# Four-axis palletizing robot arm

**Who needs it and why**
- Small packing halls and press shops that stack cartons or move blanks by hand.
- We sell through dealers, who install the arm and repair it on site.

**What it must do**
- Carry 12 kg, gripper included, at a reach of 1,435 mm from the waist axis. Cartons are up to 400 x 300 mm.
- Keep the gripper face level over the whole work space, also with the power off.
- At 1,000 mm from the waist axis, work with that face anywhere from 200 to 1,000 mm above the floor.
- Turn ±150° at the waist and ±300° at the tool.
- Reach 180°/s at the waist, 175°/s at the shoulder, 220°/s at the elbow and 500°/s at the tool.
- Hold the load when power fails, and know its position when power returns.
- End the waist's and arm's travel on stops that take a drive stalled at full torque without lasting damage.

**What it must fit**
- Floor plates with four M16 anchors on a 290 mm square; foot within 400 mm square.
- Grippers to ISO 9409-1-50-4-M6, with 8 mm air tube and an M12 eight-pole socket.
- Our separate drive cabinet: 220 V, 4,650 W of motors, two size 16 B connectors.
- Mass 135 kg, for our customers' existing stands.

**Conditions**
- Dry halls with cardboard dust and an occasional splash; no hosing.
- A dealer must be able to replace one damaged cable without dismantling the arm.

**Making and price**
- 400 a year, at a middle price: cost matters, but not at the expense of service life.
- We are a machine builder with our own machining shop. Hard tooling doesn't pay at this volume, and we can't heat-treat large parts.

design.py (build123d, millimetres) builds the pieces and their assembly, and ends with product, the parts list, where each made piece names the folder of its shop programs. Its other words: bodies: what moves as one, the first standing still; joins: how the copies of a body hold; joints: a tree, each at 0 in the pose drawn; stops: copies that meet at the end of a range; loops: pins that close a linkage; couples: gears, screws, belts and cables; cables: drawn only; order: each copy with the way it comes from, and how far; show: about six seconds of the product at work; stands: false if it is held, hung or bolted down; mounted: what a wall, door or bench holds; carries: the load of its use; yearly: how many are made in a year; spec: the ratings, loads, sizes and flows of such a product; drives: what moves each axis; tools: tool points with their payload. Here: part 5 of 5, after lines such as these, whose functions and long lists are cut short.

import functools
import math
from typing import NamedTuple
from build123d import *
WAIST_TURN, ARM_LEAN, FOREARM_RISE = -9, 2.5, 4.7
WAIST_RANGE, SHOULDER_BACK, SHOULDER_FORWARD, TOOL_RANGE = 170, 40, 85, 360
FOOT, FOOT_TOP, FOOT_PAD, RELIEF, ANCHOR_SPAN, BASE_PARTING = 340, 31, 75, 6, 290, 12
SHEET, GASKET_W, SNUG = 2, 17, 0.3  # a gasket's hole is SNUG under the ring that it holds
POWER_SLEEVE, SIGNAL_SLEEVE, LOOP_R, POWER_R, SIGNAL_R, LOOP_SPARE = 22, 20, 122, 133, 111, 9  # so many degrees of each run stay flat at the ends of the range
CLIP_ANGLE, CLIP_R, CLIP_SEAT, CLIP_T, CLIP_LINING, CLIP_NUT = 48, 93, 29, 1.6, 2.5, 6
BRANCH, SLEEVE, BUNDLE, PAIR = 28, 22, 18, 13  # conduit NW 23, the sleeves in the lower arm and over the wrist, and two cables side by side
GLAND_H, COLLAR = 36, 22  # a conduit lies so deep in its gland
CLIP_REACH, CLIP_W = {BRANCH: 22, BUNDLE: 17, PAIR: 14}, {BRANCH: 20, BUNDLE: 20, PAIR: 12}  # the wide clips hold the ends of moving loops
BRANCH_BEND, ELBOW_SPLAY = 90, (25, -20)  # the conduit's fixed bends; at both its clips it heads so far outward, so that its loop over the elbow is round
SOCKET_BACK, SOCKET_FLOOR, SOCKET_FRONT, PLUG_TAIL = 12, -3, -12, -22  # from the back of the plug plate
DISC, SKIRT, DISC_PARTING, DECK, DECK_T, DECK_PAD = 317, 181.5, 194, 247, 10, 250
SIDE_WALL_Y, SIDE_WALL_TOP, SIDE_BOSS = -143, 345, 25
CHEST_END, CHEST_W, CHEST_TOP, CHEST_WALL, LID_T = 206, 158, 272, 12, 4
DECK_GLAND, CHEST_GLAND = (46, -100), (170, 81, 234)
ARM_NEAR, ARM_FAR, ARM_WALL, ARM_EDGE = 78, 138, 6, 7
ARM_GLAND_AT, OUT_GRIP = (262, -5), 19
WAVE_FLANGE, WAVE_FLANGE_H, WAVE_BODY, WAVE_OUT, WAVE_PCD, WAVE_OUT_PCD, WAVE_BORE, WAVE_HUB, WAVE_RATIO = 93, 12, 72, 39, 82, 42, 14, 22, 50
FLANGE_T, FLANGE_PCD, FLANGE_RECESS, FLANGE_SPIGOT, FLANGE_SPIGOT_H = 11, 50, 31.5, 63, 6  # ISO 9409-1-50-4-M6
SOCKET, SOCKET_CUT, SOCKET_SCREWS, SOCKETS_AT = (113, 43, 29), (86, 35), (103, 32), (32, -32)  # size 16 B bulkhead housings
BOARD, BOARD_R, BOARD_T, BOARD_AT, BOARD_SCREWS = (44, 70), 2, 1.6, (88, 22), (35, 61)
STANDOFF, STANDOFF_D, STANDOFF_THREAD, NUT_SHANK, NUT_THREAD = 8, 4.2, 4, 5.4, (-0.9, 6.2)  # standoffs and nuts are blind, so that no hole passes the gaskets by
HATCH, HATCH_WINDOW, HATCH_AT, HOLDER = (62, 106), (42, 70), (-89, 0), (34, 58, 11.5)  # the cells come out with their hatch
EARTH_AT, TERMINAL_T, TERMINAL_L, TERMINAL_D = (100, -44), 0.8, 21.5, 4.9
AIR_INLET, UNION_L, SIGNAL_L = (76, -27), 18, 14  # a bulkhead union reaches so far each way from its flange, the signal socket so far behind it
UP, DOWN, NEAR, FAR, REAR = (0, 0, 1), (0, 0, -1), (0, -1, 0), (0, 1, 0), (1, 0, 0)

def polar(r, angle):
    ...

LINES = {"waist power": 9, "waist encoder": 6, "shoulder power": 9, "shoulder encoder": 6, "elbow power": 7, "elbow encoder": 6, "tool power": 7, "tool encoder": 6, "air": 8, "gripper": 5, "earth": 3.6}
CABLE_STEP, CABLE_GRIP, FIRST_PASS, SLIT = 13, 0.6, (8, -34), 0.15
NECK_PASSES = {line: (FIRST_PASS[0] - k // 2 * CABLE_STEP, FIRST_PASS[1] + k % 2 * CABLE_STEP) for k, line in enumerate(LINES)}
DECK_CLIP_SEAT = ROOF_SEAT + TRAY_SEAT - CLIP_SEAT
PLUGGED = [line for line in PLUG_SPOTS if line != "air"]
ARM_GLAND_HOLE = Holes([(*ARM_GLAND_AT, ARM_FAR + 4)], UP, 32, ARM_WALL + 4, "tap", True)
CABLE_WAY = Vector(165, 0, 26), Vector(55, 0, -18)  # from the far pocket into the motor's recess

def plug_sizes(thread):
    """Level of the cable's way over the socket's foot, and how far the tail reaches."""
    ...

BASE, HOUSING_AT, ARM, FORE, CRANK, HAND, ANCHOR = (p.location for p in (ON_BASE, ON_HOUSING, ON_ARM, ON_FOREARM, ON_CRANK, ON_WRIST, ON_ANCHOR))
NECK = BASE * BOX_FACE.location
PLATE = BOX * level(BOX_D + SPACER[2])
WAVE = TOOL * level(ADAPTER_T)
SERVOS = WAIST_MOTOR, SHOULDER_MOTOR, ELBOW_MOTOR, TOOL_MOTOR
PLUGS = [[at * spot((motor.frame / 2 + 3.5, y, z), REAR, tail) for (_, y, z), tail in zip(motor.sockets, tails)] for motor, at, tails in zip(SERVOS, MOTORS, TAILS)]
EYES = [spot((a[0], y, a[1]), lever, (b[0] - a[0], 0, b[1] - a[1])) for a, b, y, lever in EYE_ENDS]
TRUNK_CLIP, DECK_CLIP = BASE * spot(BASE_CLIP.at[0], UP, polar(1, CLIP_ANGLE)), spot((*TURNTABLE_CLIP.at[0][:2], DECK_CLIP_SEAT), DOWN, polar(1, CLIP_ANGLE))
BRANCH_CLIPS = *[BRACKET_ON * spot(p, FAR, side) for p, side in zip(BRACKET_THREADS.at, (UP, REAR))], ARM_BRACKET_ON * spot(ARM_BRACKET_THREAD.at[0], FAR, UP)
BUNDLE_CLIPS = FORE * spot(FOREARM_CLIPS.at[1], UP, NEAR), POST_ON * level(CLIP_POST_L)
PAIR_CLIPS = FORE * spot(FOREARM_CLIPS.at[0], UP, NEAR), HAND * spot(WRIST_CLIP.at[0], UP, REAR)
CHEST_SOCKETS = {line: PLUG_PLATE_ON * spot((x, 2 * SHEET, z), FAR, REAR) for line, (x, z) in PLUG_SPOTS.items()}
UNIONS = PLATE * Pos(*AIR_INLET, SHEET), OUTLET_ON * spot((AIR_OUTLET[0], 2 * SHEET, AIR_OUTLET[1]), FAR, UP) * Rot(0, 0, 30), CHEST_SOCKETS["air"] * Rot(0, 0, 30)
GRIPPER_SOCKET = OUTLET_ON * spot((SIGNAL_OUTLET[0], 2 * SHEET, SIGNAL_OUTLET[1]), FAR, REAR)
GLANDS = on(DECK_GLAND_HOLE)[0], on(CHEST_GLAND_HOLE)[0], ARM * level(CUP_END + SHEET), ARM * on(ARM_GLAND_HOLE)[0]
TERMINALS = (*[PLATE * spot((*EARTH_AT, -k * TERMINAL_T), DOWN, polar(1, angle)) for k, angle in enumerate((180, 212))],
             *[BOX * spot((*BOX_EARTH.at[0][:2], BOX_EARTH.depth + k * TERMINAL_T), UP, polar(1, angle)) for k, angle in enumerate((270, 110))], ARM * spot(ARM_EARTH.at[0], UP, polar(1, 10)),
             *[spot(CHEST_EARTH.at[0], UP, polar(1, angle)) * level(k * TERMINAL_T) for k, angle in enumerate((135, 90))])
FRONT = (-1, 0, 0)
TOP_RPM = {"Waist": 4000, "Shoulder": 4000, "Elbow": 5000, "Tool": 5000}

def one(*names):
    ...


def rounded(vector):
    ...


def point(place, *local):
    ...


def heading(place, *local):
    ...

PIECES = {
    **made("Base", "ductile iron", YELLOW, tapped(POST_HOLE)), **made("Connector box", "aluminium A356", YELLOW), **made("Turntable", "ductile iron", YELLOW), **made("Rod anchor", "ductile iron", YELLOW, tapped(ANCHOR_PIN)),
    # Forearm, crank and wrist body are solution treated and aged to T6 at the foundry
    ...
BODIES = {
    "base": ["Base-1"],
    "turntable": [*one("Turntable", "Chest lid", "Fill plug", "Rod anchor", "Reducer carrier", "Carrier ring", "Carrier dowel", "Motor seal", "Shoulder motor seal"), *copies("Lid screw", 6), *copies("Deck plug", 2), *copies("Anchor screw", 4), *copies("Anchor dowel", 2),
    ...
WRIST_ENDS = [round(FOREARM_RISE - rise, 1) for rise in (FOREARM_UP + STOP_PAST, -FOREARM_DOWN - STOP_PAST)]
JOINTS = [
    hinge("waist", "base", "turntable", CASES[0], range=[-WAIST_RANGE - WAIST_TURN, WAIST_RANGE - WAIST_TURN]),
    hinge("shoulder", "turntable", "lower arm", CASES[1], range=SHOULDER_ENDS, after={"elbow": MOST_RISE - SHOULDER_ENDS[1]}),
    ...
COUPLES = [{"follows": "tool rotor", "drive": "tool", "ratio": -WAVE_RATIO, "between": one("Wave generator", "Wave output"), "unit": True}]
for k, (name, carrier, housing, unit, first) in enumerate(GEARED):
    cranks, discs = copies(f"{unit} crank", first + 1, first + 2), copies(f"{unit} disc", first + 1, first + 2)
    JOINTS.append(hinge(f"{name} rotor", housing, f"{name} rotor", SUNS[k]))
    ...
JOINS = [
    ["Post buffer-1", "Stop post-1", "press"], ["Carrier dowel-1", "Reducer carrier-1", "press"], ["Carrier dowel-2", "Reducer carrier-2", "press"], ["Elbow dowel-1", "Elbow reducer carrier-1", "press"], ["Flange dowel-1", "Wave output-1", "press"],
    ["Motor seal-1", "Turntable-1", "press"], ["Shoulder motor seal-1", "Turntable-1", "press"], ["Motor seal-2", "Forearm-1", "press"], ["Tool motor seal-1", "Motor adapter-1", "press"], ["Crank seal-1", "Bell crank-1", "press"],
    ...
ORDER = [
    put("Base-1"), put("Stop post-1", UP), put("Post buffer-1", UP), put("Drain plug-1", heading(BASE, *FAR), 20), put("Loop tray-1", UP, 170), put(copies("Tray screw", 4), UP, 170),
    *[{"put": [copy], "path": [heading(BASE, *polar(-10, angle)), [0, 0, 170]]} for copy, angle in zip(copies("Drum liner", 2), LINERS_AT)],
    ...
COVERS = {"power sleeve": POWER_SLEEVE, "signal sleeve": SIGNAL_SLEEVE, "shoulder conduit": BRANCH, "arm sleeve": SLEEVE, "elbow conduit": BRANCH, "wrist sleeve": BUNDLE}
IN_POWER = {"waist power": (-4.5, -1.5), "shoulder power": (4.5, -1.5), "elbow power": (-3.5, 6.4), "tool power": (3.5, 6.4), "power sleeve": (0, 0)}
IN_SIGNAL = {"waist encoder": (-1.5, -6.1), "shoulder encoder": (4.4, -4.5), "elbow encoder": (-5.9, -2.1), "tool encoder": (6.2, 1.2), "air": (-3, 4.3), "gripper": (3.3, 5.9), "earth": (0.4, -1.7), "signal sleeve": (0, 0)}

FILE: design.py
IN_DECK = dict(zip(LINES, ((-4.6, 0), (0, -6.1), (4.6, 0), (0, 6.1))))
IN_ARM = dict(zip(list(LINES)[4:], ((-5.1, -4.5), (-5.7, 4.4), (2, -6.5), (-0.4, 7.2), (5.5, 3.1), (7.2, -3.2), (-8.3, 0))))
IN_BUNDLE = dict(zip(list(LINES)[6:], ((-2.7, -3.6), (-3.9, 2.9), (4.4, -0.9), (1.4, 4.9))))
CHEST_TURNS = {"elbow power": (184, 240, -49), "tool encoder": (189, 247, -56), "elbow encoder": (189, 234, -62), "tool power": (184, 257, -49), "gripper": (180, 264, -55), "air": (189, 263, -62)}  # x and z of a lead's way back, y of its turn
LOOP_HIGH = POWER_SLEEVE / 2 + CLIP_LINING  # over a clip's seat
LOOP_BEND = (DECK_CLIP_SEAT - CLIP_SEAT) / 2 - LOOP_HIGH
LOOP_RUN = LOOP_SPARE + WAIST_RANGE / 2  # degrees from either clip to the bend, with the waist at its zero
STILL = Location()


def only(layout, *starts):
    return {line: at for line, at in layout.items() if line.startswith(starts)}


def covered(layout, cover):
    return layout | {cover: (0, 0)}


def pair(first, second):
    return {first: (-LINES[second] / 2, 0), second: (LINES[first] / 2, 0)}


def leg(body, place, layout, *stations):
    """Stations along a bundle: where it is, where it heads, and what lies across it."""
    return [(body, place, layout, *station) for station in stations]


def alone(body, place, line, *stations):
    return leg(body, place, {line: (0, 0)}, *[(at, way, (1, 2, 3)) for at, way in stations])


def through_clip(body, place, bundle, layout, way, across):
    return leg(body, place, layout, *[((CLIP_REACH[bundle], way * end * CLIP_W[bundle] / 2, bundle / 2 + CLIP_LINING), (0, way, 0), across) for end in (-1, 1)])


def waist_loop(layout, r):
    """From the base's clip round the pedestal, up in a bend, and back to the deck's clip. The bend rolls at half the waist's speed; its points are given fast on base and turntable"""
    def in_drum(angle, turn):
        along, up = polar(1, turn)
        angle += math.degrees(LOOP_BEND * up / r)
        return (*polar(r, angle), CLIP_SEAT + LOOP_HIGH + LOOP_BEND * (1 - along)), (*polar(along, angle + 90), up), (*polar(1, angle), 0)

    def in_clip(*levels):
        return [((r - CLIP_R, y, LOOP_HIGH), FAR, REAR) for y in levels]

    lower, upper, half = LOOP_RUN + WAIST_TURN / 2, LOOP_RUN - WAIST_TURN / 2, CLIP_W[BRANCH] / 2
    return [*leg("base", TRUNK_CLIP, layout, *in_clip(-3 * half, -half, half)),
            *leg("base", BASE, layout, *[in_drum(CLIP_ANGLE + lower * k / 3, 0) for k in (1, 2, 3)], *[in_drum(CLIP_ANGLE + lower, turn) for turn in (30, 60, 90)]),
            *leg("turntable", STILL, layout, *[in_drum(CLIP_ANGLE + upper, turn) for turn in (120, 150)], *[in_drum(CLIP_ANGLE + upper * k / 3, 180) for k in (3, 2, 1)]),
            *leg("turntable", DECK_CLIP, layout, *in_clip(-half, half))]


def service_loop(layout, socket, side):
    """From the back of a socket, in a tied bundle round one half of the box."""
    lines = {line: at for line, at in layout.items() if line.endswith(("power", "encoder", "gripper"))}
    starts = [each for k, line in enumerate(lines) for each in alone("base", PLATE, line, (((1.5 - k) * CABLE_STEP, socket, SHEET - 14), DOWN))]
    return starts + leg("base", PLATE * Rot(0, 0, 90 - 90 * side), lines, ((68, -42, -50), REAR, NEAR), ((110, 0, -50), FAR, REAR), ((68, 42, -50), FRONT, FAR))


def chest_turn(line):
    """From its plug round the end of the plug plate."""
    x, z, y = CHEST_TURNS[line]
    start = CHEST_SOCKETS[line].position
    return alone("turntable", STILL, line, (((start.X + x) / 2, y, (start.Z + z) / 2), (x - start.X, 0, z - start.Z)), ((x, start.Y + PLUG_TAIL, z), FAR))


def in_terminal(body, k, way):
    """The mouth of a ring terminal, for a wire that leaves it (1) or ends in it (-1)."""
    return alone(body, TERMINALS[k], "earth", ((TERMINAL_L, 0, TERMINAL_D / 2), (way, 0, 0)))


IN_BRANCH = only(IN_ARM, "elbow", "tool", "air", "gripper")
IN_WAY = {line: (0.7 * u, 1.5 * v) for line, (u, v) in IN_BRANCH.items()}  # lies flat in the way out of the cup
ELBOW_PAIR, TOOL_PAIR = pair("elbow power", "elbow encoder"), pair("tool encoder", "tool power")
IN_SHOULDER, IN_ELBOW, IN_WRIST = covered(IN_ARM, "shoulder conduit"), covered(IN_BRANCH, "elbow conduit"), covered(IN_BUNDLE, "wrist sleeve")
DOWN_WAY, DECK_ACROSS = CABLE_WAY[1] - CABLE_WAY[0], (0.42, -0.9, 0)
TRUNK_WAYS = [
    *service_loop(IN_POWER, SOCKETS_AT[0], -1), *service_loop(IN_SIGNAL, SOCKETS_AT[1], 1),
    *alone("base", UNIONS[0], "air", ((0, 0, -UNION_L), DOWN)), *alone("base", PLATE, "air", ((86, 2, -46), FAR), ((24, 48, -26), FRONT), ((-52, 4, -28), NEAR)),
    *in_terminal("base", 3, 1), *alone("base", TERMINALS[3], "earth", ((48, 55, 10), FAR)),
    *[each for line, at in NECK_PASSES.items() for each in alone("base", NECK, line, ((*at, 0), DOWN))],
    *waist_loop(IN_POWER, POWER_R), *waist_loop(IN_SIGNAL, SIGNAL_R), *alone("turntable", STILL, "shoulder power", ((130, 61, 214), (0.7, -0.7, 0.1))),
    *[each for line, at in CHEST_SOCKETS.items() for each in alone("turntable", at, line, ((0, 0, SOCKET_BACK if line in PLUGGED else UNION_L), DOWN))], *in_terminal("turntable", 5, -1),
]
LEAD_WAYS = [
    *[each for line, at in CHEST_SOCKETS.items() for each in alone("turntable", at, line, ((0, 0, PLUG_TAIL if line in PLUGGED else -UNION_L), DOWN))], *in_terminal("turntable", 6, 1),
    *alone("turntable", STILL, "shoulder power", ((140, -55, 216), (-0.9, -0.4, -0.2))),
    *leg("turntable", STILL, IN_DECK, ((78, -85, 202), (-0.9, -0.42, 0), DECK_ACROSS), ((*DECK_GLAND, DECK - DECK_T), UP, DECK_ACROSS), ((*DECK_GLAND, DECK_PAD + GLAND_H + 2), UP, NEAR)),
    *leg("turntable", STILL, only(IN_DECK, "shoulder"), ((36, -110, SIDE_WALL_TOP), (-0.45, -0.4, 0.8), NEAR)),
    *[each for line in CHEST_TURNS for each in chest_turn(line)],
    *leg("turntable", STILL, IN_ARM, ((CHEST_GLAND[0], CHEST_W / 2 - CHEST_WALL, CHEST_GLAND[2]), FAR, UP)),
    *leg("turntable", STILL, IN_SHOULDER, *[((CHEST_GLAND[0], CHEST_GLAND[1] + y, CHEST_GLAND[2]), FAR, UP) for y in (GLAND_H - COLLAR, GLAND_H)], ((126, 251, 263), (-0.55, 0.76, 0.36), UP), ((23, 328, 332), (-0.81, 0.24, 0.54), UP), ((-97, 312, 411), (-0.73, -0.48, 0.49), UP)),
    *leg("lower arm", GLANDS[2], IN_SHOULDER, ((0, 0, GLAND_H), DOWN, REAR), ((0, 0, GLAND_H - COLLAR), DOWN, REAR)), *leg("lower arm", GLANDS[2], IN_ARM, ((0, 0, 0), DOWN, REAR)),
    *in_terminal("lower arm", 4, -1), *leg("lower arm", ARM, IN_BRANCH, ((30, 0, 126), (1, 0, -0.1), UP)), *leg("lower arm", ARM, IN_WAY, ((53, 0, 123), (1, 0, -0.2), UP)),
    *leg("lower arm", ARM, covered(IN_BRANCH, "arm sleeve"), ((100, -4, 116), (1, -0.15, -0.1), UP), ((190, -40, 104), (1, 0, -0.1), UP)),
    *leg("lower arm", ARM, IN_BRANCH, ((238, -28, 99), (0.75, 0.65, 0), UP), ((*ARM_GLAND_AT, ARM_FAR - ARM_WALL), UP, (*polar(-1, ELBOW_SPLAY[0]), 0))),
    # The loop over the elbow lies flat beyond the crank, so that the elbow bends it and hardly twists it. The forearm's bracket brings it down between the rod and the folded lower arm
    *leg("lower arm", ARM, IN_ELBOW, *[((*ARM_GLAND_AT, ARM_GLAND_HOLE.at[0][2] + z), UP, (*polar(-1, ELBOW_SPLAY[0]), 0)) for z in (GLAND_H - COLLAR, GLAND_H)]),
    *through_clip("lower arm", BRANCH_CLIPS[2], BRANCH, IN_ELBOW, 1, REAR),
    *leg("lower arm", ARM, IN_ELBOW, ((550, 76, 255), (0.97, -0.23, -0.08), UP)), *leg("forearm", FORE, IN_ELBOW, ((66, 85, 238), (0.99, 0.14, -0.07), UP)),
    *[each for at in BRANCH_CLIPS[:2] for each in through_clip("forearm", at, BRANCH, IN_ELBOW, 1, REAR)],
    *leg("forearm", FORE, ELBOW_PAIR, ((316, 25, 54), (-0.85, 0, -0.5), NEAR)), *through_clip("forearm", PAIR_CLIPS[0], PAIR, ELBOW_PAIR, -1, REAR),
    *leg("forearm", FORE, ELBOW_PAIR, (CABLE_WAY[0], DOWN_WAY, NEAR), ((72, 0, -6), DOWN_WAY, NEAR), ((54, 0, -32), DOWN, NEAR)),
    # All four lines cross the wrist in one sleeve, between two clips that lie along the forearm; the post holds it off the wrist nut. The motor's pair turns only beyond the second clip, where nothing moves
    *through_clip("forearm", BUNDLE_CLIPS[0], BUNDLE, IN_WRIST, 1, REAR), *leg("wrist", HAND, IN_WRIST, ((72, 64, 13), (-0.86, 0.47, 0.2), DOWN)), *through_clip("wrist", BUNDLE_CLIPS[1], BUNDLE, IN_WRIST, 1, REAR),
    *leg("wrist", HAND, TOOL_PAIR, ((-65, 43, 32), (*polar(1, -40), 0), (*polar(1, -130), 0))), *through_clip("wrist", PAIR_CLIPS[1], PAIR, TOOL_PAIR, -1, FRONT),
    *alone("wrist", UNIONS[1], "air", ((0, 0, -UNION_L), UP)), *alone("wrist", GRIPPER_SOCKET, "gripper", ((0, 0, -SIGNAL_L), UP)),
    *[each for k, body in enumerate(("turntable", "turntable", "forearm", "wrist")) for line, at, (size, _, _) in zip(list(LINES)[2 * k:], PLUGS[k], SERVOS[k].sockets)
      for each in alone(body, at, line, ((plug_sizes(size)[1], 0, plug_sizes(size)[0]), FRONT))],
]
LINE_FINISH = {"air": "#2a6fd0 plastic", "earth": "#4a9a30 plastic"} | dict.fromkeys(COVERS, "black plastic")


def station(body, at, way):
    return [body, rounded(at), rounded(Vector(way).normalized())]


def two_arcs(body, start, way, end, onward):
    """The stations along the two arcs that lead from one station to the next; none where that is nearly straight."""
    chord, both = end - start, way + onward
    if max(chord.get_angle(way), chord.get_angle(onward)) < 12:
        return []
    reach = chord.dot(chord) / (chord.dot(both) + math.sqrt(chord.dot(both) ** 2 + (4 - both.dot(both)) * chord.dot(chord)))
    first, second = start + way * reach, end - onward * reach
    middle, crowns = (first + second) / 2, []
    for a, corner, b in ((start, first, middle), (middle, second, end)):
        cos = (b - a).length / (2 * reach)
        crowns.append(station(body, (a + b) / 2 + (corner - (a + b) / 2) * cos / (1 + cos), b - a))
    return [crowns[0], station(body, middle, second - first), crowns[1]]


def in_arcs(*stations):
    through = [stations[0]]
    for (body, *start), after in zip(stations, stations[1:]):
        through += (two_arcs(body, *map(Vector, start + after[1:])) if body == after[0] else []) + [after]
    return through


def harness_line(line, d, ways):
    """It passes every station whose bundle has it."""
    through = []
    for body, place, layout, at, way, across in ways:
        if line in layout:
            way = Vector(way).normalized()
            across = (Vector(across) - way * way.dot(Vector(across))).normalized()
            u, v = layout[line]
            through.append(station(body, point(place, *(Vector(at) + across * u + way.cross(across) * v)), heading(place, *way)))
    return {"d": d, "finish": LINE_FINISH.get(line, "black rubber"), "through": in_arcs(*through)}


def in_box(at, way):
    return station("base", point(PLATE, *at), heading(PLATE, *way))


def cell_wire(black, *stations):
    return {"d": 1.3, "finish": "black plastic" if black else "red plastic", "through": [in_box(*each) for each in stations]}


def earth_wire(*through):
    return {"d": LINES["earth"], "finish": LINE_FINISH["earth"], "through": list(through)}


def crimp(k, way):
    """The mouth of a ring terminal, for a wire that leaves it (1) or ends in it (-1)."""
    return station("base", point(TERMINALS[k], TERMINAL_L, 0, TERMINAL_D / 2), heading(TERMINALS[k], way, 0, 0))


BOARD_TOP, HOLDER_END = SHEET - STANDOFF - BOARD_T, HATCH_AT[1] + HOLDER[1] / 2
CELL_PADS, FEED_PADS = [(x, -20) for x in (-7.5, -5, 5, 7.5)], [(x, 20) for x in (-5, -2.5, 0, 2.5, 5)]  # on the board: plus and minus of each cell; a feed for each encoder, and their return
WIRES = [
    *[cell_wire(k % 2, ((HATCH_AT[0] + x, HOLDER_END, -8), (0, 1, -0.8)), ((HATCH_AT[0] + 30, 62 - 2 * k, -24), REAR), ((BOARD_AT[0] - 30, 62 - 2 * k, -24), REAR), ((BOARD_AT[0] + x, BOARD_AT[1] - y, BOARD_TOP), UP)) for k, (x, y) in enumerate(CELL_PADS)],
    *[cell_wire(k == 4, ((BOARD_AT[0] + x, BOARD_AT[1] - y, BOARD_TOP), DOWN), ((58, -18 - 3 * k, -26 - k), FRONT), ((35, SOCKETS_AT[1] + 10 - 5 * k, SHEET - 14), UP)) for k, (x, y) in enumerate(FEED_PADS)],
    earth_wire(in_box((35, SOCKETS_AT[0], SHEET - 14), DOWN), in_box((46, -8, -54), (0.2, -1, 0)), in_box((54, EARTH_AT[1], -26), UP), crimp(0, -1)),
    earth_wire(crimp(1, 1), in_box((40, -58, -16), FRONT), in_box((-10, -58, -20), FRONT), in_box((-32, -58, -42), DOWN), in_box((-10, -58, -64), REAR), in_box((60, -60, -71), REAR), crimp(2, -1)),
]

product = {
    "name": "Four-axis palletizing robot, 12 kg, 1435 mm",
    "yearly": 400,
    "pieces": PIECES,
    "bodies": BODIES,
    "joins": JOINS,
    "joints": JOINTS,
    "stops": [{"joint": "wrist", "at": at, "between": pair} for at, pair in zip(WRIST_ENDS, (["Tilt buffer-1", "Rod eye-2"], ["Tilt buffer-2", "Forearm-1"]))],
    "loops": [{"between": ["rear rod", "crank"], "at": point(EYES[1], 0, 0, 0), "axis": FAR}, {"between": ["upper rod", "wrist"], "at": point(EYES[3], 0, 0, 0), "axis": FAR}],
    "couples": COUPLES,
    # The torques are the reducers' limits, but for the elbow's rated one, which is its motor's 2.4 N m at 80 % efficiency. The waist's ratio is 120, since its motor rides on the carrier
    "drives": [{"joint": name.lower(), "by": one(f"{name} motor stator", f"{name} motor rotor"), "rated": rated, "peak": peak, "speed": 6 * TOP_RPM[name] // ratio, "brake": True}
               for name, rated, peak, ratio in (("Waist", 412, 1029, 120), ("Shoulder", 412, 1029, 121), ("Elbow", 230, 612, 121), ("Tool", 25, 56, WAVE_RATIO))],
    "tools": [{"on": "Tool flange-1", "at": point(WAVE, 0, 0, WAVE_OUT + FLANGE_T), "payload_kg": 12}],
    # Rails. The cabinet, which is left out, holds the mains breaker, four servo drives, the fused 24 V supply and the two-channel stop circuit, which takes the torque off all drives and drops the brakes.
    #   Motors, 3 x 220 V, one drive each, by the power socket and a power cable: waist 6 A (18 peak) and shoulder 8 A (24 peak) on 1.5 mm2, two poles a phase; elbow 3 A (9 peak) and tool 2.5 A (7.5 peak) on 0.75 mm2.
    #   Brakes, 24 V, one output each: 0.8, 0.9, 0.5 and 0.3 A, on a pair in the same power cable.
    #   Encoders, 5 V 0.2 A each and a data pair to their drive, by the signal socket and a screened encoder cable.
    #   Encoder backup, 3.6 V 0.1 mA each: two cells, through the battery board's fuses, diodes and resistors, to the signal socket and a pair in each encoder cable.
    #   Earth, 2.5 mm2: from the power socket to the stud on the connector plate, and on to the screw in the box, which lies on the base by bare washers. From there a wire goes to the screw in the chest, and another on to that in the lower arm's cup.
    #     A core of each power cable earths its motor and that link: turntable, forearm and wrist.
    #   Gripper, 24 V 2 A, fused in the cabinet, with three outputs and three inputs: from spare poles of the signal socket by an eight-core cable to the M12 socket on the wrist.
    #   Air or vacuum, to 10 bar: an 8 mm tube from the union on the connector plate to the one in the chest, and another on to that on the wrist.
    #   Each power, encoder and gripper cable is parted in the chest by a coded plug and socket, which also carry its earth core and its screen.
    "cables": [harness_line(line, d, ways) for ways in (TRUNK_WAYS, LEAD_WAYS) for line, d in (LINES | COVERS).items() if any(line in layout for _, _, layout, *_ in ways)] + WIRES,
    "order": ORDER,
    "show": [{"move": {"shoulder": -40, "elbow": -4}, "seconds": 1}, {"move": {"shoulder": -8, "elbow": 8}, "seconds": 0.8}, {"move": {"waist": 110, "tool": 180, "shoulder": 10, "elbow": -15}, "seconds": 1.2},
             {"move": {"shoulder": -62, "elbow": 32}, "seconds": 1}, {"move": {"shoulder": -10, "elbow": 0}, "seconds": 0.8}, {"move": {"waist": -65, "tool": -180}, "seconds": 1.4}, {"move": {"waist": 0, "shoulder": 0, "tool": 0}, "seconds": 0.8}],
    "carries": [{"on": ["Tool flange-1"], "newtons": 118}],
    "stands": False,
    "mounted": ["Base-1"],
    "spec": {"grams": 135000, "volts": 220, "watts": 4650, "mates": [["Tool flange-1", f"PCD {FLANGE_PCD}"], ["Base-1", f"holes {ANCHOR_SPAN}"]]},
}
